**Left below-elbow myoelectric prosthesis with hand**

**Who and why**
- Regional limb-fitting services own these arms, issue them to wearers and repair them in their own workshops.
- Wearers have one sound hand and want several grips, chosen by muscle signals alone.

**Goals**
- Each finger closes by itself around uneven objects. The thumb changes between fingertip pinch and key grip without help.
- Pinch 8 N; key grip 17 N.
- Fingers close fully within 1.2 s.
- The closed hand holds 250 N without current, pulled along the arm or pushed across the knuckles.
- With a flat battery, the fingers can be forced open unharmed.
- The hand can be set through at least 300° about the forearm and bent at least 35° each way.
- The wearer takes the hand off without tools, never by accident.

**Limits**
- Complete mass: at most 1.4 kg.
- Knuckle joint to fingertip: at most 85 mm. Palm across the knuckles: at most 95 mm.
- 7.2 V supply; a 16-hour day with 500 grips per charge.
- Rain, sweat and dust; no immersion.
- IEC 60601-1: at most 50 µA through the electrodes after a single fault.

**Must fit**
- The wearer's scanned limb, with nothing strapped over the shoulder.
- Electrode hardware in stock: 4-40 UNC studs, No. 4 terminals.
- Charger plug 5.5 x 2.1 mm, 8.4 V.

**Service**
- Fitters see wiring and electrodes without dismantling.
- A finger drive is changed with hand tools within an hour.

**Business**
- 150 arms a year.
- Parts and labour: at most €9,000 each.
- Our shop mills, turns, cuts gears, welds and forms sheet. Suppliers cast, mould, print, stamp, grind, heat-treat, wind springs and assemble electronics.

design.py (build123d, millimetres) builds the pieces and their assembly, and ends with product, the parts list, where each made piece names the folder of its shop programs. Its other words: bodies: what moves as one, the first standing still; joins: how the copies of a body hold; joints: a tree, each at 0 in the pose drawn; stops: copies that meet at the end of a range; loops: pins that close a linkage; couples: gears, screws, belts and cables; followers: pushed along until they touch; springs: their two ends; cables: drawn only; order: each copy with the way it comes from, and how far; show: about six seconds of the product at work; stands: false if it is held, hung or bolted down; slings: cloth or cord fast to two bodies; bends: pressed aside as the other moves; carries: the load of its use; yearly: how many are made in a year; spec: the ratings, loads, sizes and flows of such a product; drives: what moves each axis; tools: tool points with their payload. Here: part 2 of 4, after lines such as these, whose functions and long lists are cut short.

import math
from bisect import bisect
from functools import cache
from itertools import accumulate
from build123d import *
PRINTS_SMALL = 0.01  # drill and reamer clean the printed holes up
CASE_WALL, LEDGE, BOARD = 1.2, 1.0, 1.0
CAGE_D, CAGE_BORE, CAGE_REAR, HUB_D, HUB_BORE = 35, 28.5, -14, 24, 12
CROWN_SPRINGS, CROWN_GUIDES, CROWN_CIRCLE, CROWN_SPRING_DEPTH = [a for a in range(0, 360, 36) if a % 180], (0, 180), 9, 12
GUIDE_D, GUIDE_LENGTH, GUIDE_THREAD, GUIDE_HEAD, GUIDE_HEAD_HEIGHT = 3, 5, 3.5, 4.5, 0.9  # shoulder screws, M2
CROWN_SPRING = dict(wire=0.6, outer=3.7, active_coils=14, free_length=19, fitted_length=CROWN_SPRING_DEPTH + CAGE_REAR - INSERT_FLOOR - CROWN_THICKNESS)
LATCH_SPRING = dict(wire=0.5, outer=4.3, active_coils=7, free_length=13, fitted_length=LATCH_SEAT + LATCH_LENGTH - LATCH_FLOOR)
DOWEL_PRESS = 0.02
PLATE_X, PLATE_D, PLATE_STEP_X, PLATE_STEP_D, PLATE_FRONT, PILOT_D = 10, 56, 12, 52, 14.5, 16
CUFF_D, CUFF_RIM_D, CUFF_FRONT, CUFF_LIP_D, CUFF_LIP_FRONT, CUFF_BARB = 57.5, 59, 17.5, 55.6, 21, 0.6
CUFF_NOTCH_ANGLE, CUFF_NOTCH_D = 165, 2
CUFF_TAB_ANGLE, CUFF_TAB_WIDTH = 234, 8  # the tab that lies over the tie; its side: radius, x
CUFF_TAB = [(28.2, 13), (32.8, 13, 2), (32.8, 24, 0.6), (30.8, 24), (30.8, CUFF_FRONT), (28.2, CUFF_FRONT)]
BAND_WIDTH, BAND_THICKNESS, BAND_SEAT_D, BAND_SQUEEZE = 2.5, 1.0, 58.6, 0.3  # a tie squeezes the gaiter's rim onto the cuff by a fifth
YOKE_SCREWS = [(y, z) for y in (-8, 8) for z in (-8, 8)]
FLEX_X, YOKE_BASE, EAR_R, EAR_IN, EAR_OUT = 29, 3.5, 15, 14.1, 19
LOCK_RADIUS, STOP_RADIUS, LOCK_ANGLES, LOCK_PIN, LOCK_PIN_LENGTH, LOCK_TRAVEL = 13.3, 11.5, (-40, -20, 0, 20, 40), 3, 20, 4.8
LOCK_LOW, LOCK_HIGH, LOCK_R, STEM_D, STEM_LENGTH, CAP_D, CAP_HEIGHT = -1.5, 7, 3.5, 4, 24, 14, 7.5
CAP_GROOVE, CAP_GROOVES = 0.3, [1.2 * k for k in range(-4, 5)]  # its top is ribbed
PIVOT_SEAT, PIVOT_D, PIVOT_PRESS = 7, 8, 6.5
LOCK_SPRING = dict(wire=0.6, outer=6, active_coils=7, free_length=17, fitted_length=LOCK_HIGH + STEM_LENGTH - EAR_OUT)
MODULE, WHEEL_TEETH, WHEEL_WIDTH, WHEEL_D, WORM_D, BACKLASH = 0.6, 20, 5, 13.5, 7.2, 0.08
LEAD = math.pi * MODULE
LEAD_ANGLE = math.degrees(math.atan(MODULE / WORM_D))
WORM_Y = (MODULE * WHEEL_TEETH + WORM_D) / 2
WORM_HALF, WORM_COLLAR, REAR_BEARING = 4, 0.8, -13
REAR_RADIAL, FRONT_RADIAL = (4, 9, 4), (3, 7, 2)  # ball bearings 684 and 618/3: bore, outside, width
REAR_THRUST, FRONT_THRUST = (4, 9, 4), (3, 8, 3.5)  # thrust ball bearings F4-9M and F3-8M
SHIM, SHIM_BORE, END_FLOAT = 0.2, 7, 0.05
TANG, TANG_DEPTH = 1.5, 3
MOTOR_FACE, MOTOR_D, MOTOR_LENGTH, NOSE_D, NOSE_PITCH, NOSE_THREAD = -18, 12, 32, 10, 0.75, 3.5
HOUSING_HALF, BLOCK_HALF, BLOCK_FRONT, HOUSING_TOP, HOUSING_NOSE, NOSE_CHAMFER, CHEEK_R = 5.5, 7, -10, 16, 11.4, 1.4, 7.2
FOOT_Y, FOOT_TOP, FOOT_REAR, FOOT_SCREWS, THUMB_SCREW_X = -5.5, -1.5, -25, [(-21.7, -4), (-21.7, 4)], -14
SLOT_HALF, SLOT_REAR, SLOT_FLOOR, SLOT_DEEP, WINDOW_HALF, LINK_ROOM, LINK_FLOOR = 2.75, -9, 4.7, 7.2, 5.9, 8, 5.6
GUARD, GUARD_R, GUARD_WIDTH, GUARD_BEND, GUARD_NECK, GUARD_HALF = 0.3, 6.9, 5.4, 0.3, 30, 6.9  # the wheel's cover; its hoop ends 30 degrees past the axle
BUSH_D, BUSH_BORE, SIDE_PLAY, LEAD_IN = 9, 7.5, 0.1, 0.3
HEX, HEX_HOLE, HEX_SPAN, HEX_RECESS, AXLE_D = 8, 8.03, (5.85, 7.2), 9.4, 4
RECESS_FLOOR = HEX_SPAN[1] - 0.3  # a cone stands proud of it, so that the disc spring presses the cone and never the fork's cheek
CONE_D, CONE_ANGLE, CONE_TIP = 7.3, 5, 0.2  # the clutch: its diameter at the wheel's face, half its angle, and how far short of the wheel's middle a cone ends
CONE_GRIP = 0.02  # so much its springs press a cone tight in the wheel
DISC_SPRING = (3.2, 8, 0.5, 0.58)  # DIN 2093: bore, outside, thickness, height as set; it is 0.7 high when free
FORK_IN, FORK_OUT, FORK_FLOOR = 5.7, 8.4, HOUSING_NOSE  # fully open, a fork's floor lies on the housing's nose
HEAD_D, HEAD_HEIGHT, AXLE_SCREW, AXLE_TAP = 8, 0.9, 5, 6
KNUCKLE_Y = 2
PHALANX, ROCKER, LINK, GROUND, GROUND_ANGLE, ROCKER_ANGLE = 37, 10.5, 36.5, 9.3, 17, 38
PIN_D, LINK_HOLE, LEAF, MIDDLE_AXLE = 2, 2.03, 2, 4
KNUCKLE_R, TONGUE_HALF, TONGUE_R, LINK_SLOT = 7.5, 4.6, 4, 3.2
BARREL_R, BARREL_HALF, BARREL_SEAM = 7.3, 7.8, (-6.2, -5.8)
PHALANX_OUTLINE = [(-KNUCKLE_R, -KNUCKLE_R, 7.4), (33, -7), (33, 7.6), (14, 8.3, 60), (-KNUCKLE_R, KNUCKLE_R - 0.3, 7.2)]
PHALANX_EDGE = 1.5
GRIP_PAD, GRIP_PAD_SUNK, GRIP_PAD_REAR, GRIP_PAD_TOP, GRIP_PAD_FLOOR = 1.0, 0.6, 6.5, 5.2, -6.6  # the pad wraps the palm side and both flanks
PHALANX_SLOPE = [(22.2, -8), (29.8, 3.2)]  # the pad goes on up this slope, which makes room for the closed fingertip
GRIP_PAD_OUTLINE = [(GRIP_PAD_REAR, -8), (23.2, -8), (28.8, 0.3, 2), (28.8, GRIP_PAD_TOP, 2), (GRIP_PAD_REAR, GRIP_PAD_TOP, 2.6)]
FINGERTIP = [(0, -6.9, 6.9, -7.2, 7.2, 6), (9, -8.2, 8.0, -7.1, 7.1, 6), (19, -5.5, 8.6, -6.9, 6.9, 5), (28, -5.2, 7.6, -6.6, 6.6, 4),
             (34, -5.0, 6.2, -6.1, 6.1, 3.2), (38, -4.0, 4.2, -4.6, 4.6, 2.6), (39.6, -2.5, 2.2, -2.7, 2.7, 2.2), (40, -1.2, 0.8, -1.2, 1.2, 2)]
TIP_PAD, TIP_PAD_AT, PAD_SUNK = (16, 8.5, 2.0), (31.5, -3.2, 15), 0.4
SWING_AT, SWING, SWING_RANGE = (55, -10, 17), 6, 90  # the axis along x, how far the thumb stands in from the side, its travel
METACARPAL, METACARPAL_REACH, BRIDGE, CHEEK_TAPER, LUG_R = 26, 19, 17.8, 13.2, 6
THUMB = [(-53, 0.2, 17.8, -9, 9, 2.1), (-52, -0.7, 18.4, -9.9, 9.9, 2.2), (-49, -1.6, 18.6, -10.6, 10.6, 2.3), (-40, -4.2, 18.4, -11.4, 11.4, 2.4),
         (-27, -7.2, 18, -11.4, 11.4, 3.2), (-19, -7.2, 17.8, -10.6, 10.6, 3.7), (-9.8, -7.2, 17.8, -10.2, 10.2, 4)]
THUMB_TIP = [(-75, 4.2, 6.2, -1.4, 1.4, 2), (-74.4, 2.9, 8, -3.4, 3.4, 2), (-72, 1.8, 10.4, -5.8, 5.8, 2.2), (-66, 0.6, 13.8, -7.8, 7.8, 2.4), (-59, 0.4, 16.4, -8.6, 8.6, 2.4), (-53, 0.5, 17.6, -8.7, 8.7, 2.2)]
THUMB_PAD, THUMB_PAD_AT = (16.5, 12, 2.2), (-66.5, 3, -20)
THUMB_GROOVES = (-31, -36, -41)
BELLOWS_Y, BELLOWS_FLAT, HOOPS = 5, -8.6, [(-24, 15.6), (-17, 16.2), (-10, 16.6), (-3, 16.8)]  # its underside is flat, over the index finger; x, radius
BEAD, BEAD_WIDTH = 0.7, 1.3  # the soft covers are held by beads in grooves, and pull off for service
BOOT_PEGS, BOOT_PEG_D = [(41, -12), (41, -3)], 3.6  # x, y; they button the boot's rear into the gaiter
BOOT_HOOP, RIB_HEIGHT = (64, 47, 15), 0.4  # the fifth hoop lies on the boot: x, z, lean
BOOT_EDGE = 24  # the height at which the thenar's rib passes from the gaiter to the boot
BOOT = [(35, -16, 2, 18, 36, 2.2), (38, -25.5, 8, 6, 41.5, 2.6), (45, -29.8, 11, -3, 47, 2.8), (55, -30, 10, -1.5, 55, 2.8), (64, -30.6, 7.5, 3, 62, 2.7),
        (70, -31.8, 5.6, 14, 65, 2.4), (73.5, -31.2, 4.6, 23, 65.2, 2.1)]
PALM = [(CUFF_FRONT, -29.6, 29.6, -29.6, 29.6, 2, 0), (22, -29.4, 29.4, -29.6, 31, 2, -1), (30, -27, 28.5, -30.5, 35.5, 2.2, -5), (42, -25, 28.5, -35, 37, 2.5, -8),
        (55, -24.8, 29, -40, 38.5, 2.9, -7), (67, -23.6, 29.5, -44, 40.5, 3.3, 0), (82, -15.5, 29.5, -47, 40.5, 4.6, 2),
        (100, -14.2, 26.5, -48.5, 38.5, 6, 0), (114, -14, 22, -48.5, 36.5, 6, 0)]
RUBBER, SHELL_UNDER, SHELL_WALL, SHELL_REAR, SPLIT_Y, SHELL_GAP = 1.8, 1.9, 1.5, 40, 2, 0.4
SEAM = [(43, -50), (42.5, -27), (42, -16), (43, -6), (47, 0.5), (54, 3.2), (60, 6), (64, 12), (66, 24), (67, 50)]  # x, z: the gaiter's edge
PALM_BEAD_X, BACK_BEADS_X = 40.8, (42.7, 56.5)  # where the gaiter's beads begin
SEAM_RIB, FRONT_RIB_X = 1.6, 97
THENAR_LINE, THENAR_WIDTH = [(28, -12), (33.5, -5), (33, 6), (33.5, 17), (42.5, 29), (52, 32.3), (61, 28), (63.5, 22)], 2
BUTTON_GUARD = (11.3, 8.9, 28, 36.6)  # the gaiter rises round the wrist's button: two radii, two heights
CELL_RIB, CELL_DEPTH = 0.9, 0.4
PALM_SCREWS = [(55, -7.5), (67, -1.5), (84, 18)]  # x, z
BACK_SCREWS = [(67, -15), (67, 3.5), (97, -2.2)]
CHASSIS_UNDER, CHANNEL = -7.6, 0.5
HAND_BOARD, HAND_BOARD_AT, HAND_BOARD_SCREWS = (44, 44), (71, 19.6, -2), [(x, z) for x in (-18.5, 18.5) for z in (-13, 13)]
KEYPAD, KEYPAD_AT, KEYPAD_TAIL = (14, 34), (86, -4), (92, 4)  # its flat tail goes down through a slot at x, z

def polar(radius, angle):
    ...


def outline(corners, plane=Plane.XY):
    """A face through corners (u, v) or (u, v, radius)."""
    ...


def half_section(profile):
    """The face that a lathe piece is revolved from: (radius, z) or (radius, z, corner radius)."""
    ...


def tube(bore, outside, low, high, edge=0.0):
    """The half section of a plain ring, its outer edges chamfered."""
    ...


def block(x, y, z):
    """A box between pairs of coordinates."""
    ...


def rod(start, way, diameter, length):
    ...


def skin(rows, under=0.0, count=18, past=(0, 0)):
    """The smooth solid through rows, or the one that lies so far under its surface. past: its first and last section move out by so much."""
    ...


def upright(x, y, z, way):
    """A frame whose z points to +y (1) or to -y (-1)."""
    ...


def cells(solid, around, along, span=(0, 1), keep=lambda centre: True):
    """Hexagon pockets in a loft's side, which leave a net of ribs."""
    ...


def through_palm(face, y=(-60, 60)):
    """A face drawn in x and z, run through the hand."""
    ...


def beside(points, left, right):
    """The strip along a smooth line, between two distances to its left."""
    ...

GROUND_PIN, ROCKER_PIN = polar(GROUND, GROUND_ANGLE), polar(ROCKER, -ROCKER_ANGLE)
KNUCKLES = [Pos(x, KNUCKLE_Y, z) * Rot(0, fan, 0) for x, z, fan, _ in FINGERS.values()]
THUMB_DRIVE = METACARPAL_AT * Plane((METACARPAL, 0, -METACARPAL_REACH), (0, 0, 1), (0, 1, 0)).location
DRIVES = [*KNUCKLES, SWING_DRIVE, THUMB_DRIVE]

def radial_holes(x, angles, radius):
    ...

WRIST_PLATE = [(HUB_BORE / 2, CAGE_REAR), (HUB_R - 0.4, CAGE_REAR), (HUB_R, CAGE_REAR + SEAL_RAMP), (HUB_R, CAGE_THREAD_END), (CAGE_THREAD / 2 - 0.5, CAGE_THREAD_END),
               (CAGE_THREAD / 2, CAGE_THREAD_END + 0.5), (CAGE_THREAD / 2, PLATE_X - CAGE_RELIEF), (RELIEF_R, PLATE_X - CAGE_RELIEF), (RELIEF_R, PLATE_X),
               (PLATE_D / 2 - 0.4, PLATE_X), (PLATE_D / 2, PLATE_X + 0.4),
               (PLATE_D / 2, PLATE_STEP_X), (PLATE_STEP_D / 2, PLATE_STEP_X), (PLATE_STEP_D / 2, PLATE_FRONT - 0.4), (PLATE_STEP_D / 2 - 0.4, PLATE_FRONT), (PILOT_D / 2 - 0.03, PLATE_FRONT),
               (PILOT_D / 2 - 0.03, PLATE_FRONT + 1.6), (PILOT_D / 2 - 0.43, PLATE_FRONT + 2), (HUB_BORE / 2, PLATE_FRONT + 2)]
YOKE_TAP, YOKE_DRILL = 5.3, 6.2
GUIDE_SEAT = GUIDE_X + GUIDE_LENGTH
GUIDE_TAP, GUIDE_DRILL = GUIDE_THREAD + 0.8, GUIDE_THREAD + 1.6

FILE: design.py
def make_wrist_plate():
    with BuildPart() as plate:
        revolve(half_section(WRIST_PLATE), Axis.Z)
        with Locations((0, 0, CAGE_REAR)):
            with Locations([polar(CROWN_CIRCLE, a) for a in CROWN_SPRINGS]):
                Hole(2, CROWN_SPRING_DEPTH)
        for a in CROWN_GUIDES:
            for d, end in ((GUIDE_D, GUIDE_SEAT), (2, GUIDE_SEAT + GUIDE_TAP), (1.6, GUIDE_SEAT + GUIDE_DRILL)):
                add(rod(polar(CROWN_CIRCLE, a) + (0, 0, CAGE_REAR), (0, 0, 1), d, end - CAGE_REAR), mode=Mode.SUBTRACT)
        with Locations([(y, z, PLATE_FRONT) for y, z in YOKE_SCREWS]):
            CounterBoreHole(2.05 / 2, 2.5 / 2, YOKE_TAP, YOKE_DRILL)
    return plate.part


BAND_FRONT = CUFF_FRONT + BAND_WIDTH + 0.1


def make_cuff_ring():
    with BuildPart() as cuff:
        revolve(half_section([(PLATE_STEP_D / 2 + 0.1, PLATE_STEP_X), (CUFF_D / 2, PLATE_STEP_X, 0.6), (CUFF_D / 2, CUFF_FRONT - 1.4),
                              (CUFF_RIM_D / 2, CUFF_FRONT - 0.7), (CUFF_RIM_D / 2, CUFF_FRONT), (CUFF_LIP_D / 2, CUFF_FRONT),
                              (CUFF_LIP_D / 2, BAND_FRONT), (CUFF_LIP_D / 2 + CUFF_BARB, BAND_FRONT), (CUFF_LIP_D / 2 - 0.1, CUFF_LIP_FRONT), (PLATE_STEP_D / 2 + 0.1, CUFF_LIP_FRONT)]), Axis.Z)
        extrude(Rot(0, 0, CUFF_TAB_ANGLE) * half_section(CUFF_TAB), CUFF_TAB_WIDTH / 2, both=True)
        with Locations(radial_holes(CUFF_FRONT, [CUFF_NOTCH_ANGLE], CUFF_RIM_D / 2)):
            Hole(CUFF_NOTCH_D / 2, 1.2)
    return cuff.part


def stop_track():
    with BuildSketch(Pos(FLEX_X, 0, 0) * Plane.XY) as track:
        SlotArc(Edge.make_circle(STOP_RADIUS, start_angle=LOCK_ANGLES[0], end_angle=LOCK_ANGLES[-1]), LOCK_PIN + 0.2)
    return track.sketch.face()


def make_wrist_yoke():
    """The ear with the lock holes is the longer one. 250 N across the hand put 1770 N on the pin, and about 280 MPa into the 1.5 mm web between two holes."""
    with BuildPart() as yoke:
        with BuildSketch():
            with Locations((FLEX_X, 0)):
                Circle(EAR_R)
                Rectangle(FLEX_X - PLATE_FRONT, 2 * EAR_R, align=(Align.MAX, Align.CENTER))
            add(outline([(0, -20), (PLATE_FRONT, -20), (PLATE_FRONT, 20), (0, 20)]), mode=Mode.SUBTRACT)
        extrude(amount=EAR_OUT, both=True)
        with BuildSketch():
            with Locations((FLEX_X + LOCK_RADIUS - STOP_RADIUS, 0)):
                Circle(EAR_R)
                Rectangle(EAR_R, 2 * EAR_R, align=(Align.MAX, Align.CENTER))
        extrude(amount=EAR_OUT)
        add(block((PLATE_FRONT + YOKE_BASE, 50), (-20, 20), (-EAR_IN, EAR_IN)), mode=Mode.SUBTRACT)
        with Locations((FLEX_X, 0, EAR_OUT)):
            Hole(PIVOT_D / 2)
            with Locations([polar(LOCK_RADIUS, a) for a in LOCK_ANGLES]):
                Hole(LOCK_PIN / 2 + 0.05, 6)
        extrude(stop_track(), EAR_OUT, (0, 0, -1), mode=Mode.SUBTRACT)
        with Locations(Plane.YZ.offset(PLATE_FRONT)):
            Hole(PILOT_D / 2, YOKE_BASE)
            with Locations(YOKE_SCREWS):
                Hole(2.7 / 2, YOKE_BASE)
    return yoke.part


PIVOT_SLEEVE = [(STEM_D / 2, -PIVOT_PRESS), (PIVOT_SEAT / 2 - 0.25, -PIVOT_PRESS), (PIVOT_SEAT / 2 + 0.015, 0.5 - PIVOT_PRESS), (PIVOT_SEAT / 2 + 0.015, 0), (PIVOT_D / 2 - 0.02, 0),
                (PIVOT_D / 2 - 0.02, EAR_OUT - EAR_IN + 0.1), (STEM_D / 2, EAR_OUT - EAR_IN + 0.1)]
STEM_STUD, STEM_RELIEF = 4.1, 1
LOCK_BUTTON = [(0, -STEM_STUD), (1.2, -STEM_STUD), (1.5, 0.3 - STEM_STUD), (1.5, -STEM_RELIEF), (1.15, -STEM_RELIEF), (1.15, 0), (STEM_D / 2 - 0.03, 0), (STEM_D / 2 - 0.03, STEM_LENGTH), (CAP_D / 2, STEM_LENGTH), (CAP_D / 2, STEM_LENGTH + 4.5),
               (CAP_D / 2 - 1, STEM_LENGTH + 4.5), (CAP_D / 2 - 1, STEM_LENGTH + 6), (CAP_D / 2, STEM_LENGTH + 6), (CAP_D / 2, STEM_LENGTH + CAP_HEIGHT - 0.5),
               (CAP_D / 2 - 0.5, STEM_LENGTH + CAP_HEIGHT), (0, STEM_LENGTH + CAP_HEIGHT)]


def make_pivot_sleeve():
    with BuildPart() as sleeve:
        revolve(half_section(PIVOT_SLEEVE), Axis.Z)
    return sleeve.part


def make_lock_button():
    with BuildPart() as button:
        revolve(half_section(LOCK_BUTTON), Axis.Z)
        for x in CAP_GROOVES:
            top = STEM_LENGTH + CAP_HEIGHT
            extrude(outline([(x - CAP_GROOVE, top), (x, top - CAP_GROOVE), (x + CAP_GROOVE, top)], Plane.XZ), CAP_D, both=True, mode=Mode.SUBTRACT)
    return button.part


def make_lock_plate():
    with BuildPart() as plate:
        with BuildSketch(Plane.XY.offset(LOCK_LOW)):
            SlotCenterPoint((LOCK_RADIUS / 2, 0), (0, 0), 2 * LOCK_R)
            Circle(1.5, mode=Mode.SUBTRACT)
            with Locations((LOCK_RADIUS, 0)):
                Circle((LOCK_PIN - DOWEL_PRESS) / 2, mode=Mode.SUBTRACT)
        extrude(amount=LOCK_HIGH - LOCK_LOW)
    return plate.part


def coil(spring):
    with BuildPart() as part:
        revolve(half_section(tube(spring["outer"] - 2 * spring["wire"], spring["outer"], 0, spring["fitted_length"])), Axis.Z)
    return part.part


def make_crown_spring():
    return coil(CROWN_SPRING)


def make_latch_spring():
    return coil(LATCH_SPRING)


def make_lock_spring():
    return coil(LOCK_SPRING)


# ---------------------------------------------------------------- drive

def hexagon(across, plane=Plane.XY):
    return outline([tuple(polar(across / math.sqrt(3), a))[:2] for a in range(0, 360, 60)], plane)


NOSE_CORE, WORM_BORE, FRONT_BORE = 9.3, 8.6, 6.4
REAR_SEAT_D, THRUST_SEAT_D, FRONT_SEAT_D = REAR_RADIAL[1] + 0.01, FRONT_THRUST[1] + 0.1, FRONT_RADIAL[1] + 0.01  # the outer rings slide, H7
COLLAR_FACE, FRONT_BEARING = -WORM_HALF - WORM_COLLAR, WORM_HALF + FRONT_THRUST[2] + SHIM
WORM_END = FRONT_BEARING + FRONT_RADIAL[2]
REAR_SEAT, THRUST_SEAT, FRONT_SEAT, FRONT_FLOOR = COLLAR_FACE + 0.2, WORM_HALF + FRONT_THRUST[2], WORM_END + 0.1, WORM_END + 0.7
NOSE_CORNERS = [(3.2, -CHEEK_R, 7), (HOUSING_NOSE, 0.8, 2.4)]
HOUSING_OUTLINE = [(FOOT_REAR, FOOT_Y), (-5.3, FOOT_Y, 5.2), (-2.6, -CHEEK_R, 5), *NOSE_CORNERS, (HOUSING_NOSE, HOUSING_TOP, 5), (MOTOR_FACE, HOUSING_TOP), (MOTOR_FACE, FOOT_TOP),
                   (FOOT_REAR, FOOT_TOP)]
NOSE_OUTLINE = [(FOOT_REAR, -CHEEK_R), *NOSE_CORNERS, (HOUSING_NOSE, 30), (FOOT_REAR, 30)]  # chamfered, to enter a fork and to clear its round corners
HOUSING_SLOTS = [(SLOT_REAR, 20, SLOT_FLOOR), (LINK_ROOM, 20, LINK_FLOOR), (-WINDOW_HALF, WINDOW_HALF, SLOT_DEEP)]  # from x, to x, floor: for the wheel, the link and the mesh
FOOT_TAP, FOOT_DRILL = 5, 6.2
BORE_LEAD_INS = [(REAR_SEAT_D, REAR_BEARING, 0.14), (WORM_BORE, REAR_SEAT, 0.2), (THRUST_SEAT_D, WORM_HALF, 0.24), (FRONT_SEAT_D, THRUST_SEAT, 0.15)]  # diameter, x, chamfer


def make_drive_housing():
    """A grip pushes the worm back through a thrust bearing, the 684's outer ring and a shim on each side of it, onto the motor's nose; the other thrust bearing lies on a shoulder."""
    with BuildPart() as housing:
        extrude(outline(NOSE_OUTLINE), HOUSING_HALF, both=True)
        chamfer([e for z in (0, -1) for e in housing.edges().group_by(Axis.Z)[z]], NOSE_CHAMFER)
        add(block((FOOT_REAR, BLOCK_FRONT), (-20, 30), (-BLOCK_HALF, BLOCK_HALF)))
        extrude(outline(HOUSING_OUTLINE), BLOCK_HALF, both=True, mode=Mode.INTERSECT)
        for d, end in ((NOSE_D, MOTOR_FACE + NOSE_THREAD + 0.2), (NOSE_CORE, REAR_BEARING), (REAR_SEAT_D, REAR_SEAT), (WORM_BORE, WORM_HALF), (THRUST_SEAT_D, THRUST_SEAT),
                       (FRONT_SEAT_D, FRONT_SEAT), (FRONT_BORE, FRONT_FLOOR)):
            add(rod((MOTOR_FACE, WORM_Y, 0), (1, 0, 0), d, end - MOTOR_FACE), mode=Mode.SUBTRACT)
        for d, x, size in BORE_LEAD_INS:
            add(Solid.make_cone(d / 2 + size, d / 2, size, Plane((x, WORM_Y, 0), z_dir=(1, 0, 0))), mode=Mode.SUBTRACT)
        for rear, front, floor in HOUSING_SLOTS:
            extrude(outline([(rear, -SLOT_HALF, 2.1), (front, -SLOT_HALF, 2.1), (front, SLOT_HALF, 2.1), (rear, SLOT_HALF, 2.1)], Plane.XZ.offset(-floor)), 20, mode=Mode.SUBTRACT)
        Hole(BUSH_D / 2)
        with Locations(GROUND_PIN):
            Hole(PIN_D / 2)
        with Locations(Plane.XZ.offset(-FOOT_Y)):
            with Locations(FOOT_SCREWS):
                Hole(2.7 / 2, 4)
            with Locations((THUMB_SCREW_X, 0)):
                CounterBoreHole(2.05 / 2, 2.5 / 2, FOOT_TAP, FOOT_DRILL)
    return housing.part


# The guard's middle line: a hoop, and on each side a short flat, a bend and a foot
GUARD_HOOP, GUARD_KNEE = GUARD_R + GUARD / 2, GUARD_BEND + GUARD / 2
GUARD_FLAT = (SLOT_FLOOR - GUARD - GUARD_BEND - polar(GUARD_HOOP + GUARD_KNEE, GUARD_NECK).Y) / math.cos(math.radians(GUARD_NECK))
GUARD_KNEE_AT = polar(GUARD_HOOP + GUARD_KNEE, GUARD_NECK) + polar(GUARD_FLAT, GUARD_NECK + 90)


def make_gear_guard():
    """It shuts the slot round the wheel, from cheek to cheek, so that the grease stays in and grit out."""
    def side(off):
        hoop, knee = GUARD_HOOP + off, GUARD_KNEE - off
        bend = [GUARD_KNEE_AT + polar(knee, a) for a in (180 + GUARD_NECK, 135, 90)]
        return [Edge.make_three_point_arc(*(polar(hoop, a) for a in (-90, -45, GUARD_NECK))), Edge.make_line(polar(hoop, GUARD_NECK), bend[0]), Edge.make_three_point_arc(*bend),
                Edge.make_line(bend[2], (GUARD_HALF, bend[2].Y))]

    with BuildPart() as guard:
        with BuildSketch():
            with BuildLine():
                add(side(GUARD / 2) + side(-GUARD / 2))
                Line((GUARD_HALF, SLOT_FLOOR - GUARD), (GUARD_HALF, SLOT_FLOOR))
                mirror(about=Plane.YZ)
            make_face()
        extrude(amount=GUARD_WIDTH / 2, both=True)
    return guard.part


WORM_TIP, WORM_ROOT, WORM_NECK = WORM_D / 2 + MODULE, WORM_D / 2 - 1.25 * MODULE, 2.7
WORM_GAP = LEAD / 2 + BACKLASH / 2 - 2.5 * MODULE * math.tan(math.radians(20))  # at the root
REAR_JOURNAL, FRONT_JOURNAL = REAR_RADIAL[0] - 0.02, FRONT_RADIAL[0] - 0.02  # room for retaining compound; a press fit would take up the small bearings' play
WORM = [(0, REAR_BEARING), (1.8, REAR_BEARING), (REAR_JOURNAL / 2, REAR_BEARING + 0.2), (REAR_JOURNAL / 2, COLLAR_FACE), (WORM_NECK, COLLAR_FACE), (WORM_NECK, -WORM_HALF), (WORM_TIP, 1 - WORM_HALF),
        (WORM_TIP, WORM_HALF - 1), (WORM_NECK, WORM_HALF), (FRONT_JOURNAL / 2, WORM_HALF), (FRONT_JOURNAL / 2, WORM_END - 0.2), (1.3, WORM_END), (0, WORM_END)]


def make_worm():
    """One start, right-handed; its groove passes +x at z = 0."""
    wide, start = WORM_GAP / 2 + (WORM_TIP + 0.05 - WORM_ROOT) * math.tan(math.radians(20)), -3 * LEAD
    groove = Solid.sweep(half_section([(WORM_ROOT, start - WORM_GAP / 2), (WORM_TIP + 0.05, start - wide), (WORM_TIP + 0.05, start + wide), (WORM_ROOT, start + WORM_GAP / 2)]),
                         Wire([Edge.make_helix(LEAD, LEAD, WORM_ROOT, (0, 0, start))]), is_frenet=True)
    with BuildPart() as worm:
        revolve(half_section(WORM), Axis.Z)
        for turn in range(6):
            add(Pos(0, 0, turn * LEAD) * groove, mode=Mode.SUBTRACT)
        add(block((-TANG / 2, TANG / 2), (-3, 3), (REAR_BEARING, REAR_BEARING + TANG_DEPTH)), mode=Mode.SUBTRACT)
    return worm.part


WHEEL_PITCH_R, WHEEL_HALF, THROAT_R = MODULE * WHEEL_TEETH / 2 / math.cos(math.radians(LEAD_ANGLE)), WHEEL_WIDTH / 2, WORM_D / 2 - MODULE
WRAP_HALF = 1.5  # the flanks' hollow is drawn over this much each side of the middle, and straight on from there


def on_cone(z, grip=0.0):
    """(radius, z) on the clutch's two cones."""
    return (CONE_D + grip) / 2 - (WHEEL_HALF - abs(z)) * math.tan(math.radians(CONE_ANGLE)), z


WHEEL_BLANK = [on_cone(-WHEEL_HALF), (WHEEL_D / 2, -WHEEL_HALF), (WHEEL_D / 2, WHEEL_HALF), on_cone(WHEEL_HALF), on_cone(0)]


def tooth_gap(z):
    """The gap between two involute teeth at one height: turned by the worm's lead angle, and narrower as the worm curves away. A tooth points to +x at z = 0."""
    base, tip = WHEEL_PITCH_R * math.cos(math.radians(20)), WHEEL_D / 2 + 0.1
    twist = math.degrees(z * math.tan(math.radians(LEAD_ANGLE)) / WHEEL_PITCH_R)
    wrap = (WORM_D / 2 - math.sqrt((WORM_D / 2) ** 2 - min(abs(z), WRAP_HALF) ** 2)) * math.tan(math.radians(20))

    def flank(r, middle, side):
        roll = lambda radius: math.tan(a := math.acos(min(base / radius, 1))) - a
        return polar(r, middle + side * math.degrees(((LEAD - BACKLASH) / 4 + wrap) / WHEEL_PITCH_R + roll(WHEEL_PITCH_R) - roll(r))) + (0, 0, z)

    a, b = ([flank(r, middle, side) for r in (WHEEL_PITCH_R - 1.25 * MODULE + wrap, base, WHEEL_PITCH_R, tip)] for middle, side in ((twist, 1), (twist + 360 / WHEEL_TEETH, -1)))
    return Wire([Edge.make_line(*a[:2]), Edge.make_three_point_arc(*a[1:]), Edge.make_line(a[3], b[3]), Edge.make_three_point_arc(*b[:0:-1]), Edge.make_line(b[1], b[0]), Edge.make_line(b[0], a[0])])


def make_worm_wheel():
    """A throated wheel of hard-drawn CuSn8, whose hollow flanks meet the hardened worm along a line.

    By DIN 3996 they bear 360 MPa at a finger's rated torque, 530 at its peak and 620 at the thumb's. The clutch in its bore holds the roots' shear to 95 MPa.
    """
    with BuildPart() as gap:
        add([Solid.make_loft([tooth_gap(z) for z in span]) for span in ((-WHEEL_HALF - 0.1, -WRAP_HALF), (-WRAP_HALF, 0, WRAP_HALF), (WRAP_HALF, WHEEL_HALF + 0.1))])
    with BuildPart() as wheel:
        revolve(half_section(WHEEL_BLANK), Axis.Z)
        Torus(WORM_Y, THROAT_R, mode=Mode.SUBTRACT)
        with PolarLocations(0, WHEEL_TEETH):
            add(gap.part, mode=Mode.SUBTRACT)
    return wheel.part


BUSH_R, BUSH_IN, BUSH_OUT = BUSH_D / 2 + 0.02, WHEEL_HALF + SIDE_PLAY, FORK_IN - SIDE_PLAY
AXLE_BUSH = [(BUSH_BORE / 2, BUSH_IN), (BUSH_R - 0.15, BUSH_IN), (BUSH_R, BUSH_IN + LEAD_IN), (BUSH_R, BUSH_OUT - 0.1), (BUSH_R - 0.1, BUSH_OUT), (BUSH_BORE / 2 + 0.15, BUSH_OUT),
             (BUSH_BORE / 2, BUSH_OUT - LEAD_IN)]
AXLE_SEAT, MIDDLE_HALF = HEX_SPAN[1] + DISC_SPRING[3], BARREL_HALF - HEAD_HEIGHT + 0.1
AXLE_HALF = HEX_SPAN[1] - 0.4  # short, so that its screws bear on the disc springs alone


def make_axle_bush():
    """Pressed into the housing; its ends guide the wheel and the fork."""
    with BuildPart() as bush:
        revolve(half_section(AXLE_BUSH), Axis.Z)
    return bush.part


JOURNAL_R, HEX_CORNER = BUSH_BORE / 2 - 0.02, HEX / math.sqrt(3) - 0.03
CLUTCH_CONE = [(AXLE_D / 2, CONE_TIP), on_cone(CONE_TIP, CONE_GRIP), on_cone(BUSH_IN + 0.1, CONE_GRIP), (JOURNAL_R, BUSH_IN + LEAD_IN), (JOURNAL_R, HEX_SPAN[0]),
               (HEX_CORNER, HEX_SPAN[0] + LEAD_IN), (HEX_CORNER, HEX_SPAN[1]), (AXLE_D / 2, HEX_SPAN[1])]


def make_clutch_cone():
    """Half of a joint's shaft and of its overload clutch: a hexagon that slides in the fork's cheek, a journal, and a greased cone in the wheel.

    The axle's screws draw two of them together through disc springs, with about 300 N, and are set so that the joint slips at 3 N m. That is 27 N on an open fingertip and
    500 N on the worm's thrust bearings; four closed fingers carry 320 N.
    """
    with BuildPart() as cone:
        revolve(half_section(CLUTCH_CONE), Axis.Z)
        extrude(hexagon(HEX), FORK_OUT, mode=Mode.INTERSECT)
    return cone.part


def tapped_ends(half):
    """M2.5 in both ends of an axle, drilled through."""
    return [rod((0, 0, -half), (0, 0, 1), 2.05, 2 * half), *(rod((0, 0, way * half), (0, 0, -way), 2.5, AXLE_TAP) for way in (1, -1))]


DRIVE_AXLE = tube(0, AXLE_D - 0.03, -AXLE_HALF, AXLE_HALF, LEAD_IN)


def make_drive_axle():
    """It lines the two cones up and ties them together, and carries no torque."""
    with BuildPart() as axle:
        revolve(half_section(DRIVE_AXLE), Axis.Z)
        add(tapped_ends(AXLE_HALF), mode=Mode.SUBTRACT)
    return axle.part


MIDDLE_PIN = tube(0, MIDDLE_AXLE + 0.03, -MIDDLE_HALF, MIDDLE_HALF, 0.2)


def make_middle_axle():
    with BuildPart() as axle:
        revolve(half_section(MIDDLE_PIN), Axis.Z)
        add(tapped_ends(MIDDLE_HALF), mode=Mode.SUBTRACT)
    return axle.part


# ---------------------------------------------------------------- fingers

def fork_gap(rear):
    """The room for a drive housing between two cheeks, drawn in x and z."""
    return outline([(rear, -FORK_IN), (FORK_FLOOR, -FORK_IN, 1.6), (FORK_FLOOR, FORK_IN, 1.6), (rear, FORK_IN)], Plane.XZ)


def axle_seats(plane=Plane.XY):
    """The hexagon through a fork, and in each cheek a recess that leads a cone's corners in and takes its spring and screw head."""
    return [Solid.extrude(hexagon(HEX_HOLE, plane.offset(-FORK_OUT)), plane.z_dir * 2 * FORK_OUT),
            *(rod(plane.origin + plane.z_dir * way * RECESS_FLOOR, plane.z_dir * way, HEX_RECESS, 2) for way in (1, -1))]


LINK_SLOTS = [(9, 24, -3, 1), (18, 45, 4.2, -1)]  # from x, to x, floor, open side: the link crosses from the back to the palm side
PAD_BED = (GRIP_PAD_REAR - 0.05, 33, GRIP_PAD_TOP + 0.05)  # rear, front, top


def pad_pocket(way):
    rear, front, top = PAD_BED
    return outline([(rear, -14), (front, -14), (front, top), (rear, top, 2.6)], Plane.XY.offset(way * (FORK_OUT - GRIP_PAD_SUNK)))


def make_phalanx():
    with BuildPart() as phalanx:
        extrude(outline(PHALANX_OUTLINE), FORK_OUT, both=True)
        fillet([e for z in (0, -1) for e in phalanx.edges().group_by(Axis.Z)[z] if e.center().X < 32.9], PHALANX_EDGE)
        with BuildSketch():  # room for the fingertip's barrel, and for the closed fingertip
            with Locations((PHALANX, 0)):
                Circle(BARREL_R + 0.6)
            add(outline([*PHALANX_SLOPE, (PHALANX_SLOPE[1][0], 9), (40, 9), (40, -8)]))
        extrude(amount=FORK_OUT, both=True, mode=Mode.SUBTRACT)
        with BuildSketch():
            SlotCenterPoint((PHALANX - 6, 0), (PHALANX, 0), 2 * TONGUE_R - 0.8)
            with Locations((PHALANX, 0)):
                Circle(TONGUE_R)
        extrude(amount=TONGUE_HALF, both=True)
        extrude(fork_gap(-10), 12, both=True, mode=Mode.SUBTRACT)
        for x0, x1, floor, way in LINK_SLOTS:
            with BuildSketch(Plane.XZ.offset(-floor)):
                with Locations(((x0 + x1) / 2, 0)):
                    SlotOverall(x1 - x0, LINK_SLOT)
            extrude(amount=-15 * way, mode=Mode.SUBTRACT)
        add(axle_seats(), mode=Mode.SUBTRACT)
        with Locations((PHALANX, 0)):
            Hole(MIDDLE_AXLE / 2)
        for way in (1, -1):
            extrude(pad_pocket(way), way, mode=Mode.SUBTRACT)
        add(block((PAD_BED[0], PAD_BED[1]), (-10, GRIP_PAD_FLOOR), (-FORK_OUT, FORK_OUT)), mode=Mode.SUBTRACT)
    return phalanx.part


def grip_pad_forms():
    """The pad's outside with its ribbed flanks, the room for the phalanx and its tongue, and what is left open for housing and link."""
    inner = FORK_OUT - GRIP_PAD_SUNK
    half, under = inner + GRIP_PAD, GRIP_PAD_FLOOR - GRIP_PAD
    with BuildPart() as pad:
        extrude(outline(GRIP_PAD_OUTLINE), half, both=True)
        extrude(outline([(under, -half, 1.6), (10, -half), (10, half), (under, half, 1.6)], Plane.YZ), PHALANX, mode=Mode.INTERSECT)
        with BuildSketch(Plane.XY.offset(half), Plane.XY.offset(-half)):
            with Locations((18, 0)), GridLocations(2.2, 0, 13, 1):
                Rectangle(0.7, 22, rotation=-35)
        extrude(amount=0.3, both=True, mode=Mode.SUBTRACT)
    with BuildPart() as room:
        extrude(outline([(0, -8), *PHALANX_SLOPE, (PHALANX_SLOPE[1][0], 30), (0, 30)]), inner, both=True)
        split(bisect_by=Plane.XZ.offset(-GRIP_PAD_FLOOR), keep=Keep.BOTTOM)
        add([block((0, PHALANX), (y, 30), (-z, z)) for y, z in ((0, inner), (0.3 - TONGUE_R, TONGUE_HALF + 0.1))])
    return pad.part, room.part, [block((0, FORK_FLOOR), (-10, 0), (-FORK_IN, FORK_IN)), block((PHALANX_SLOPE[0][0], PHALANX), (-10, 0), (-LINK_SLOT / 2, LINK_SLOT / 2))]


def make_grip_pad():
    return soft_cover(*grip_pad_forms())


def soft_pad(size):
    with BuildPart() as pad:
        with BuildSketch():
            SlotOverall(*size[:2])
        extrude(amount=size[2])
        fillet(pad.edges().group_by(Axis.Z)[-1], 1.4)
    return pad.part


def under_digit(at):
    """The frame of a pad's seat, z toward what the digit holds."""
    x, y, lean = at
    return Plane((x, y, 0), polar(1, lean), polar(1, lean - 90))


def with_pad_seat(digit, size, at):
    """A digit's end with a flat on it, and in the flat a shallow bed for the pad."""
    with BuildPart() as end:
        add(digit)
        split(bisect_by=under_digit(at).offset(PAD_SUNK), keep=Keep.BOTTOM)
        with BuildSketch(under_digit(at)) as bed:
            SlotOverall(size[0] + 0.2, size[1] + 0.2)
        extrude(amount=-1.2)
        extrude(bed.sketch, 1, mode=Mode.SUBTRACT)
    return end.part


def make_tip_pad():
    return soft_pad(TIP_PAD)


TIP_BORE, TIP_PIN_HOLE = MIDDLE_AXLE + 0.2, PIN_D - 0.03


def make_fingertip():
    """Middle and end phalanx in one, with the end joint's fixed bend."""
    with BuildPart() as tip:
        Cylinder(BARREL_R, 2 * BARREL_HALF)
        fillet(tip.edges().filter_by(GeomType.CIRCLE), 0.9)
        revolve(half_section(tube(2 * BARREL_R - 0.6, 2 * BARREL_R + 1, *BARREL_SEAM)), Axis.Z, mode=Mode.SUBTRACT)
        add(with_pad_seat(skin(FINGERTIP, count=16), TIP_PAD, TIP_PAD_AT))
        with Locations(ROCKER_PIN):
            Cylinder(2.4, 12)
        with BuildSketch():  # room for the phalanx's tongue
            Circle(TONGUE_R + 0.4)
            add(outline([(0, 4.4), (-10, 4), (-10, -14), (6.2, -14), (5.2, -6), (4.4, 0)]))
        extrude(amount=TONGUE_HALF + 0.2, both=True, mode=Mode.SUBTRACT)
        extrude(outline([(0, 0), (0, -14), (11.2, -14), (11.2, -3.6)]), LEAF / 2 + 0.2, both=True, mode=Mode.SUBTRACT)
        Hole((TIP_BORE - PRINTS_SMALL) / 2)
        add([rod((0, 0, way * (BARREL_HALF - HEAD_HEIGHT)), (0, 0, way), HEAD_D + 0.4, 2) for way in (1, -1)], mode=Mode.SUBTRACT)
        with Locations(ROCKER_PIN):
            Hole((TIP_PIN_HOLE - PRINTS_SMALL) / 2)
    return tip.part


def make_link_leaf():
    """Bowed to pass the gear guard. The clutch slips at 180 N in the link, which is 340 MPa in the bow; it would buckle at 2500 N."""
    with BuildPart() as leaf:
        with BuildSketch():
            add(outline([(0.9, -1.2), (4.7, 1.6, 8), (9.1, 2.9, 10), (LINK, -1.6), (LINK, 1.6), (8.9, 5.6, 13), (3.3, 3.9, 11), (-0.9, 1.4)]))
            with Locations((0, 0), (LINK, 0)):
                Circle(PIN_D)
                Circle(LINK_HOLE / 2, mode=Mode.SUBTRACT)
        extrude(amount=LEAF)
    return leaf.part


# ---------------------------------------------------------------- thumb

THUMB_AXLE = Plane((METACARPAL, 0, -METACARPAL_REACH), (0, 0, 1), (0, 1, 0))

def make_metacarpal():
    """Two forks at right angles, one on each of the thumb's axles."""
    with BuildPart() as metacarpal:
        with BuildSketch(Plane.XZ):
            add(outline([(-LUG_R, -FORK_OUT), (CHEEK_TAPER - 2, -FORK_OUT, 4.2), (METACARPAL - 4.2, -METACARPAL_REACH - 4.2), (METACARPAL + 4.2, 4.2 - METACARPAL_REACH), (BRIDGE, 2, 4),
                         (BRIDGE, FORK_OUT, 2), (-LUG_R, FORK_OUT)]))
            with Locations((METACARPAL, -METACARPAL_REACH)):
                Circle(LUG_R)
        extrude(amount=FORK_OUT, both=True)
        extrude(outline([(-LUG_R, -LUG_R + 0.3, 5.5), (CHEEK_TAPER, -FORK_OUT), (40, -FORK_OUT), (40, FORK_OUT), (CHEEK_TAPER, FORK_OUT), (-LUG_R, LUG_R - 0.3, 5.5)]), 30, both=True, mode=Mode.INTERSECT)
        extrude(fork_gap(-10), 12, both=True, mode=Mode.SUBTRACT)
        extrude(outline([(40, -FORK_IN), (40, FORK_IN), (BRIDGE, FORK_IN, 2.1), (BRIDGE, -FORK_IN, 2.1)]), 30, both=True, mode=Mode.SUBTRACT)
        add(axle_seats() + axle_seats(THUMB_AXLE), mode=Mode.SUBTRACT)
    return metacarpal.part


THUMB_END, THUMB_BORE, THUMB_SPIGOT, THUMB_SCREW_SEAT = THUMB[0][0], MOTOR_D + 0.5, 14.4, FOOT_Y - 1
THUMB_LEAD_WAY = (WORM_Y - 2, WORM_Y + 2), (0, 8)  # for the motor's lead, 3 wide; it leaves the motor's end and turns to this side in the hollow of the tip


def make_thumb_body():
    """It slides over the flexion drive, whose motor lies inside it. Its round bead lies in a groove under the bellows' second hoop."""
    bead = flat_under([revolved(bellows_groove(-0.05))], BELLOWS_FLAT + BELLOWS_WALL + 0.3)
    with BuildPart() as thumb:
        add([skin(THUMB, count=16), BELLOWS_ON_THUMB * bead])
        add(block((FOOT_REAR - 0.3, 0), (FOOT_Y, HOUSING_TOP + 0.2), (-BLOCK_HALF - 0.15, BLOCK_HALF + 0.15)), mode=Mode.SUBTRACT)
        with Locations(Plane((THUMB_END - 1, WORM_Y, 0), z_dir=(-1, 0, 0))):
            CounterBoreHole(THUMB_BORE / 2, THUMB_SPIGOT / 2 + 0.1, 4, 40)
        add(block((-60, 0), *THUMB_LEAD_WAY), mode=Mode.SUBTRACT)
        with Locations(upright(THUMB_SCREW_X, THUMB_SCREW_SEAT - 2, 0, -1)):
            CounterBoreHole(2.8 / 2, 5.2 / 2, 2, 4)
        with Locations([(x, -8.4 + (-27 - x) * 0.26, 0) for x in THUMB_GROOVES]):
            Box(1, 4.4, 30, rotation=(0, 0, -15), mode=Mode.SUBTRACT)
    return thumb.part


def make_thumb_tip():
    with BuildPart() as tip:
        add(with_pad_seat(skin(THUMB_TIP, count=14), THUMB_PAD, THUMB_PAD_AT))
        add(rod((THUMB_END, WORM_Y, 0), (1, 0, 0), THUMB_SPIGOT, 2.8))
        add([rod((THUMB_END - 2, WORM_Y, 0), (1, 0, 0), THUMB_BORE, 6), block((THUMB_END + 0.5, THUMB_END + 3), *THUMB_LEAD_WAY)], mode=Mode.SUBTRACT)
    return tip.part


def make_thumb_pad():
    return soft_pad(THUMB_PAD)


BELLOWS_ON_THUMB = Pos(0, BELLOWS_Y, 0) * Rot(0, 90, 0)
BELLOWS_ROOT, BELLOWS_NECK, BELLOWS_END = 16.2, (0.3, 2.3), 3.6  # the bead at its root, and the neck in which the boot's lip lies


def bellows_line():
    """The bellows' outside, (radius, x): a hoop, a trough, a hoop, and a neck and a bead that lie in the boot."""
    line = [(HOOPS[0][1] - 0.8, HOOPS[0][0] - 1)]
    for (x, r), (x_next, r_next) in zip(HOOPS, HOOPS[1:] + [(3, 16.8)]):
        line += [(r, x - 1, 0.5), (r, x + 1, 0.5), (r - 0.6, x + 1.1), ((r + r_next) / 2 - 1, (x + x_next) / 2, 6), (r_next - 0.6, x_next - 1.1)]
    return [*line[:-2], *((BELLOWS_ROOT - BEAD, x) for x in BELLOWS_NECK), (BELLOWS_ROOT, BELLOWS_NECK[1]), (BELLOWS_ROOT, BELLOWS_END, 0.7)]


BELLOWS_WALL, BELLOWS_SEAT = 1.3, 13.9
BELLOWS_BORE = [(14.1, BELLOWS_END), (14.1, 0), (14.5, -6), (BELLOWS_SEAT, -15), (BELLOWS_SEAT, -19), (13.5, HOOPS[0][0] - 1)]
BELLOWS_NOTCH = (6.5, 0.9)  # in the front hoop, on the palm side: width, depth


def bellows_groove(grow=0.0):
    return tube(0, 2 * (BELLOWS_SEAT + BEAD + grow), HOOPS[1][0] - BEAD_WIDTH / 2 - grow, HOOPS[1][0] + BEAD_WIDTH / 2 + grow, 0.2)


def flat_under(solids, flat):
    """Round forms on the bellows' axis, cut flat on the thumb's underside."""
    with BuildPart() as form:
        add(solids)
        add(block((-20, 20), (-30, flat - BELLOWS_Y), (-40, 10)), mode=Mode.SUBTRACT)
    return form.part


def bellows_forms():
    """The bellows' outside, the room in it, the gap that the metacarpal passes and the notch."""
    (x0, r0), (x1, r1), (width, depth) = HOOPS[0], HOOPS[-1], BELLOWS_NOTCH
    cone = Solid.make_cone(r0 - CELL_DEPTH, r1 - CELL_DEPTH, x1 - x0, Plane.XY.offset(x0))
    with BuildPart() as net:  # the boot's net of ribs goes on between the hoops
        add(cone)
        add(cells(cone, 12, 3), mode=Mode.SUBTRACT)
    outer, room = (revolved([*line, (0, line[-1][1]), (0, line[0][1])]) for line in (bellows_line(), BELLOWS_BORE))
    return flat_under([outer, net.part], BELLOWS_FLAT), flat_under([room, revolved(bellows_groove())], BELLOWS_FLAT + BELLOWS_WALL), [
        block((-FORK_OUT - 1, FORK_OUT + 1), (-20, -BELLOWS_Y - 2), (-LUG_R - 1, 5)), block((0, 20), (-width / 2, width / 2), (x0 - 2, x0 - 1 + depth))]


def soft_cover(outer, room, openings):
    with BuildPart() as cover:
        add(outer)
        for tool in (*openings, room):
            add(tool, mode=Mode.SUBTRACT)
    return cover.part


def make_thumb_bellows():
    return soft_cover(*bellows_forms())


@cache
def palm_form(under=0.0, past=(0, 0)):
    return skin(PALM, under, 18, past)


BELLOWS_AT = THUMB_DRIVE * BELLOWS_ON_THUMB


def ribbed(outer, pockets, raised, ribs, *plain):
    """A soft cover's outside with its net of ribs, and broad ribs across the net, which stand out to the raised form."""
    with BuildPart() as net:
        add(pockets)
        add([*ribs, *plain], mode=Mode.SUBTRACT)
    with BuildPart() as form:
        add(outer)
        add(net.part, mode=Mode.SUBTRACT)
        for rib in ribs:
            add(rib & raised)
    return form.part


def thenar_rib():
    return through_palm(beside(THENAR_LINE, THENAR_WIDTH / 2, -THENAR_WIDTH / 2), (-50, -15))


def button_guard(grow=0.0):
    wide, narrow, low, high = BUTTON_GUARD
    return Solid.make_cone(wide + grow, narrow + grow, high + grow - low, Plane((FLEX_X, 0, low)))


def boot_pegs():
    """Each hangs from the boot's roof, and its barb lies under the gaiter's wall."""
    r = BOOT_PEG_D / 2
    peg = revolved([(0, -2.5), (r - 0.5, -2.5), (r + BEAD, -0.8), (r + BEAD, -0.4), (r, -0.4), (r, 11), (0, 11)])
    return [Pos(palm_form(RUBBER, (1, 1)).find_intersection_points(Axis((x, y, 0), (0, 0, 1)))[-1][0]) * peg for x, y in BOOT_PEGS]


def boot_forms():
    """The boot's outside, the room in it, and what is left open: for the bellows' neck and bead, the metacarpal, the wrist's button and the palm."""
    outer, pegs, (x, z, lean) = skin(BOOT, count=20), boot_pegs(), BOOT_HOOP
    pockets = cells(outer, 20, 6, (0.18, 0.91), lambda p: p.Z > (12 if p.Y < -15 else 38))
    hoop = Pos(x, 0, z) * Rot(0, -lean, 0) * block((-1.2, 1.2), (-40, 20), (-11, 30))
    mouth = [BELLOWS_AT * rod((0, y, start), (0, 0, 1), 2 * r, BELLOWS_END + 0.4 - start)
             for y, start, r in ((0, -10, BELLOWS_ROOT - BEAD), (0, BELLOWS_NECK[1] - 0.05, BELLOWS_ROOT + 0.05), (-BELLOWS_Y, -10, 12.6))]
    return ribbed(outer, pockets, skin(BOOT, -RIB_HEIGHT, 20), [thenar_rib(), hoop]), skin(BOOT, RUBBER, 20, past=(0, -RUBBER)) - pegs, [
        *mouth, rod((FLEX_X, 0, 0), (0, 0, 1), CAP_D + 1.5, 60), button_guard(0.05),
        through_palm(outline([(30, -10), (80, -10), (80, 7), (43, 7, 5), (40.5, BOOT_EDGE), (30, BOOT_EDGE)]), (-50, 0)), palm_form(0.03) - pegs]


def make_thumb_boot():
    return soft_cover(*boot_forms())


# ---------------------------------------------------------------- palm

SEAT_Y, SWING_SEAT_Y = KNUCKLE_Y + FOOT_Y, SWING_AT[1] + FOOT_Y  # where the drives' feet lie
LUG_HALF, LUG_Y, LUG_REAR, LUG_FRONT, STEP = 14, 6, 23, 46, (64, 70)
LUG_WEB = 4  # the lugs are so much deeper on the palm side, where the lock's load passes the gap between them
LOCK_GAP = (LOCK_LOW - LOCK_TRAVEL, LOCK_HIGH)
CRADLE_REAR, CRADLE_CHAMFER, CRADLE_Z, CRADLE_UNDER = 40, 5, (-11.5, 7), SWING_SEAT_Y - 3.5
KEEL = [(CRADLE_REAR, -LUG_HALF), (45.6, -LUG_HALF, 3.2), (49, -20, 2), (STEP[0], -20, 3.2), (STEP[0], -23.5), (STEP[1], -23.5), (STEP[1], -7), (STEP[0], -7),
        (STEP[0], -10.5, 3.2), (LUG_FRONT, -10.5, 3.2), (LUG_FRONT, -7), (CRADLE_REAR, -7)]  # x, z: a deep rib beside the cradle
KEEL_UNDER, KEEL_TOP, KEEL_FILLET = -15, SWING_AT[1] + WORM_Y - MOTOR_D / 2 - 0.3, 4
KEEL_GAP = [SWING_AT[0] + way * (MOTOR_D / 2 + 0.5) for way in (-1, 1)]  # the swing motor crosses it
PALM_TAP, PALM_DRILL = 5.5, 7
CHASSIS_OUTLINE = [(STEP[0], 7), (STEP[0], -26, 3), (94, -36, 8), (98, -39.5, 2), (104, -39.5), (108, -12, 50), (108, 31.5), (96, 31.5, 3), (76, 21, 5), (76, 7, 3.2)]
CHASSIS_WINDOWS = [[(78, -25, 3.2), (91, -29, 3.2), (91, -11, 3.2), (78, -11, 3.2)], [(85, 0, 3.2), (92, 0, 3.2), (92, 13, 3.2), (85, 13, 3.2)]]
FOOT_HOLES = [(drive * Pos(x, FOOT_Y, z)).position for drive in DRIVES[:5] for x, z in FOOT_SCREWS]


def chassis_under(x):
    return CRADLE_UNDER if x < STEP[1] else CHASSIS_UNDER


def foot_channel():
    """The floor of the channel that locates a drive's foot, in the drive's frame."""
    half = BLOCK_HALF + 0.03
    return outline([(FOOT_REAR - 2.2, -half, 2.1), (-7, -half), (-7, half), (FOOT_REAR - 2.2, half, 2.1)], Plane.XZ.offset(-FOOT_Y))


def make_chassis():
    """The hand's spine: two lugs for the wrist, a low cradle for the thumb's drive, a keel beside it and a high seat for the fingers'."""
    high, low = SEAT_Y + CHANNEL, SWING_SEAT_Y + CHANNEL
    with BuildPart() as chassis:
        extrude(outline([(CRADLE_REAR, -LUG_Y), (CRADLE_REAR, CRADLE_UNDER), (STEP[1], CRADLE_UNDER), (STEP[1], high),
                         (STEP[0], high), (STEP[0], low), (LUG_FRONT, low), (LUG_FRONT, -LUG_Y)], Plane.XY.offset(CRADLE_Z[0])), CRADLE_Z[1] - CRADLE_Z[0])
        extrude(outline([(LUG_REAR, LUG_Y), (LUG_REAR, -LUG_Y), (LUG_REAR + LUG_WEB, -LUG_Y - LUG_WEB), (LUG_FRONT, -LUG_Y - LUG_WEB), (LUG_FRONT, LUG_Y)]), LUG_HALF, both=True)
        add(through_palm(outline(CHASSIS_OUTLINE), (CHASSIS_UNDER, high)))
        add(through_palm(outline(KEEL), (KEEL_UNDER, high)))
        extrude(outline([(KEEL_GAP[0], 0), *((x, KEEL_TOP, KEEL_FILLET) for x in KEEL_GAP), (KEEL_GAP[1], 0)]), 30, both=True, mode=Mode.SUBTRACT)
        extrude(Pos(CRADLE_REAR, CRADLE_UNDER) * outline([(0, 0), (CRADLE_CHAMFER, 0), (0, CRADLE_CHAMFER)]), 30, both=True, mode=Mode.SUBTRACT)
        add([block((0, LUG_FRONT + 1), (-LOCK_R - 0.1, 10), LOCK_GAP), *(through_palm(outline(window)) for window in CHASSIS_WINDOWS)], mode=Mode.SUBTRACT)
        for drive in DRIVES[:5]:
            extrude(drive * foot_channel(), 1, (0, 1, 0), mode=Mode.SUBTRACT)
        with Locations((FLEX_X, 0, 0)):
            Hole(PIVOT_SEAT / 2)
            with Locations((LOCK_RADIUS, 0, LUG_HALF)):
                Hole(LOCK_PIN / 2 + 0.015, LUG_HALF - LOCK_HIGH)
            with Locations((STOP_RADIUS, 0, -LUG_HALF)):
                Hole((LOCK_PIN - DOWEL_PRESS) / 2, LUG_HALF + LOCK_GAP[0])
        with Locations([upright(*p, 1) for p in FOOT_HOLES]):
            Hole(2.5 / 2, 5)
        with Locations([upright(x, high, z, 1) for x, z in BACK_SCREWS]):
            CounterBoreHole(2.05 / 2, 2.5 / 2, FOOT_TAP + 0.6, FOOT_DRILL + 0.6)
        with Locations([upright(x, chassis_under(x), z, -1) for x, z in PALM_SCREWS]):
            CounterBoreHole(1.6 / 2, 2 / 2, PALM_TAP, PALM_DRILL)
    return chassis.part


def finger_room(grow):
    """Where the fingers swing, and the wall behind it."""
    return [k * block((BLOCK_FRONT - 2 - grow, 30), (-40, 9 + grow), (-10.2 - grow - 9 * (n == 3), 11.5 + grow + 8 * (n == 0))) for n, k in enumerate(KNUCKLES)]


def housing_room():
    return [solid for k in KNUCKLES for solid in (
        k * block((FOOT_REAR - 1, BLOCK_FRONT + 0.3), (FOOT_Y - 0.2, HOUSING_TOP + 0.3), (-BLOCK_HALF - 0.3, BLOCK_HALF + 0.3)),
        k * Solid.extrude(outline([(MOTOR_FACE, FOOT_Y), (HOUSING_NOSE + 0.3, FOOT_Y), (HOUSING_NOSE + 0.3, HOUSING_TOP + 0.3, 5.3), (MOTOR_FACE, HOUSING_TOP + 0.3)],
                                  Plane.XY.offset(-HOUSING_HALF - 0.3)), (0, 0, 2 * HOUSING_HALF + 0.6)))]


def swing_room(rear, back):
    """Where the metacarpal swings."""
    return [block((rear, SWING_AT[0] + front), (-40, back), (SWING_AT[2] + low, 60)) for front, low in ((FORK_OUT + 4, -FORK_OUT - 0.6), (METACARPAL_REACH, FORK_OUT - 1))]


def thumb_bed(grow):
    """The hollow at the palm's edge in which the thumb lies."""
    with BuildPart() as bed:
        add(rod((8 + grow, BELLOWS_Y, 0), (-1, 0, 0), 2 * (HOOPS[-1][1] + 0.3 + grow), 60))
        add(block((-60, 20), (-30, BELLOWS_FLAT - 0.3 - grow), (-30, 30)), mode=Mode.SUBTRACT)
    return THUMB_DRIVE * bed.part


def gaiter_beads(grow=0.0):
    """All that lies outside the floors of the shells' grooves: one round the palm shell's rear rim, two across the back shell."""
    bands = [(PALM_BEAD_X, (-50, -4 + grow), (-60, SWING_AT[2] - FORK_OUT - 0.6 + grow)), *((x, (SPLIT_Y + 1.5 - grow, 50), (-60, 60)) for x in BACK_BEADS_X)]
    return [block((x - grow, x + BEAD_WIDTH + grow), y, z) - palm_form(SHELL_UNDER + BEAD + grow, (1, 1)) for x, y, z in bands]


@cache
def hand_case():
    """Palm shell and back shell before they are parted."""
    with BuildPart() as room:
        add(palm_form(SHELL_UNDER + SHELL_WALL, (1, -SHELL_WALL)))
        add([*finger_room(SHELL_WALL), thumb_bed(SHELL_WALL), *gaiter_beads(1.3)], mode=Mode.SUBTRACT)
    with BuildPart() as case:
        add(palm_form(SHELL_UNDER))
        add(room.part, mode=Mode.SUBTRACT)
        add([*finger_room(0), thumb_bed(0), *gaiter_beads(0.03), block((0, SHELL_REAR), (-50, 50), (-60, 60))], mode=Mode.SUBTRACT)
    return case.part


PALM_SCREW_SEAT = 1.0


def make_palm_shell():
    """Its two pale ribs stand between gaiter and pad, and across the pad."""
    with BuildPart() as ribs:
        add([through_palm(beside(SEAM, 0, -SEAM_RIB), (-50, -4)), block((FRONT_RIB_X, FRONT_RIB_X + 1), (-50, 0), (-34, 24))])
        add(palm_form(0.4), mode=Mode.INTERSECT)
        add([palm_form(SHELL_UNDER + 0.6, (1, 1)), block((0, FRONT_RIB_X - 1), (-50, 0), (SWING_AT[2] - FORK_OUT - 0.6, 60))], mode=Mode.SUBTRACT)
    with BuildPart() as bosses:
        add([rod((x, chassis_under(x), z), (0, -1, 0), 7, 20) for x, z in PALM_SCREWS])
        add(palm_form(SHELL_UNDER + 0.6, (1, 1)), mode=Mode.INTERSECT)
    with BuildPart() as shell:
        add(hand_case())
        add([block((0, 150), (SPLIT_Y - SHELL_GAP, 50), (-60, 60)), *housing_room()], mode=Mode.SUBTRACT)
        add([ribs.part, bosses.part])
        add(block((CRADLE_REAR + 3.5, STEP[1] + 0.3), (CRADLE_UNDER, 0), (CRADLE_Z[0] - 0.3, CRADLE_Z[1] + 0.3)), mode=Mode.SUBTRACT)
        add([*swing_room(0, 10), block((0, SWING_AT[0] + METACARPAL_REACH + LUG_R + 1), (-40, 10), (SWING_AT[2] + FORK_OUT, 60))], mode=Mode.SUBTRACT)
        add([thumb_bed(0), rod((FLEX_X + STOP_RADIUS, 0, 0), (0, 0, -1), LOCK_PIN + 1, 50)], mode=Mode.SUBTRACT)
        for x, z in PALM_SCREWS:
            add([rod((x, 0, z), (0, -1, 0), 2.3, 30), rod((x, chassis_under(x) - PALM_SCREW_SEAT, z), (0, -1, 0), 4.2, 30)], mode=Mode.SUBTRACT)
    return shell.part


BACK_SCREW_SEAT, KEYPAD_Y = SEAT_Y + CHANNEL + 2.5, 25.6
BOARD_INSERT = 3  # heat-set M2 insert, as wide as it is long


def make_back_shell():
    """With a cap over each knuckle, three screw wells and the board's bosses."""
    with BuildPart() as cap:
        extrude(outline([(-16, 9), (HOUSING_NOSE + 1.5, 9), (HOUSING_NOSE + 1.5, HOUSING_TOP + 1.6, 6.5), (-16, HOUSING_TOP + 1.6)]), 8.6, both=True)
        fillet([e for z in (0, -1) for e in cap.edges().group_by(Axis.Z)[z] if e.center().Y > 9.1 and e.center().X > -15], 1.6)
    with BuildPart() as posts:
        add([rod((x, SEAT_Y + CHANNEL, z), (0, 1, 0), 6.2, 40) for x, z in BACK_SCREWS])
        add([rod((HAND_BOARD_AT[0] + x, HAND_BOARD_AT[1] + BOARD, HAND_BOARD_AT[2] + z), (0, 1, 0), 2 * BOARD_INSERT, 20) for x, z in HAND_BOARD_SCREWS])
        add(palm_form(SHELL_UNDER + 0.6, (1, 1)), mode=Mode.INTERSECT)
    with BuildPart() as shell:
        add(hand_case())
        add([block((0, 150), (-50, SPLIT_Y), (-60, 60)), block((0, SHELL_REAR + 1.5), (0, 50), (-60, 60))], mode=Mode.SUBTRACT)
        add([k * cap.part for k in KNUCKLES] + [posts.part])
        with BuildSketch(Plane.XZ.offset(-KEYPAD_Y)):
            with Locations(KEYPAD_AT):
                RectangleRounded(KEYPAD[0] + 3, KEYPAD[1] + 3, 5.5)
        extrude(amount=2)
        with BuildSketch(Plane.XZ.offset(-KEYPAD_Y)):
            with Locations(KEYPAD_AT):
                RectangleRounded(KEYPAD[0] + 0.3, KEYPAD[1] + 0.3, 4.1)
        extrude(amount=-5, mode=Mode.SUBTRACT)
        add(housing_room(), mode=Mode.SUBTRACT)
        with Locations((KEYPAD_TAIL[0], KEYPAD_Y, KEYPAD_TAIL[1])):
            Box(1.5, 6, 4.5, mode=Mode.SUBTRACT)
        for x, z in BACK_SCREWS:
            add([rod((x, -10, z), (0, 1, 0), 2.8, 50), rod((x, BACK_SCREW_SEAT, z), (0, 1, 0), 4.7, 40)], mode=Mode.SUBTRACT)
        add([rod((HAND_BOARD_AT[0] + x, HAND_BOARD_AT[1], HAND_BOARD_AT[2] + z), (0, 1, 0), BOARD_INSERT, BOARD + BOARD_INSERT + 0.6) for x, z in HAND_BOARD_SCREWS], mode=Mode.SUBTRACT)
    return shell.part


RIM_FRONT, RIM_BORE = CUFF_LIP_FRONT + 0.2, CUFF_LIP_D - 0.4
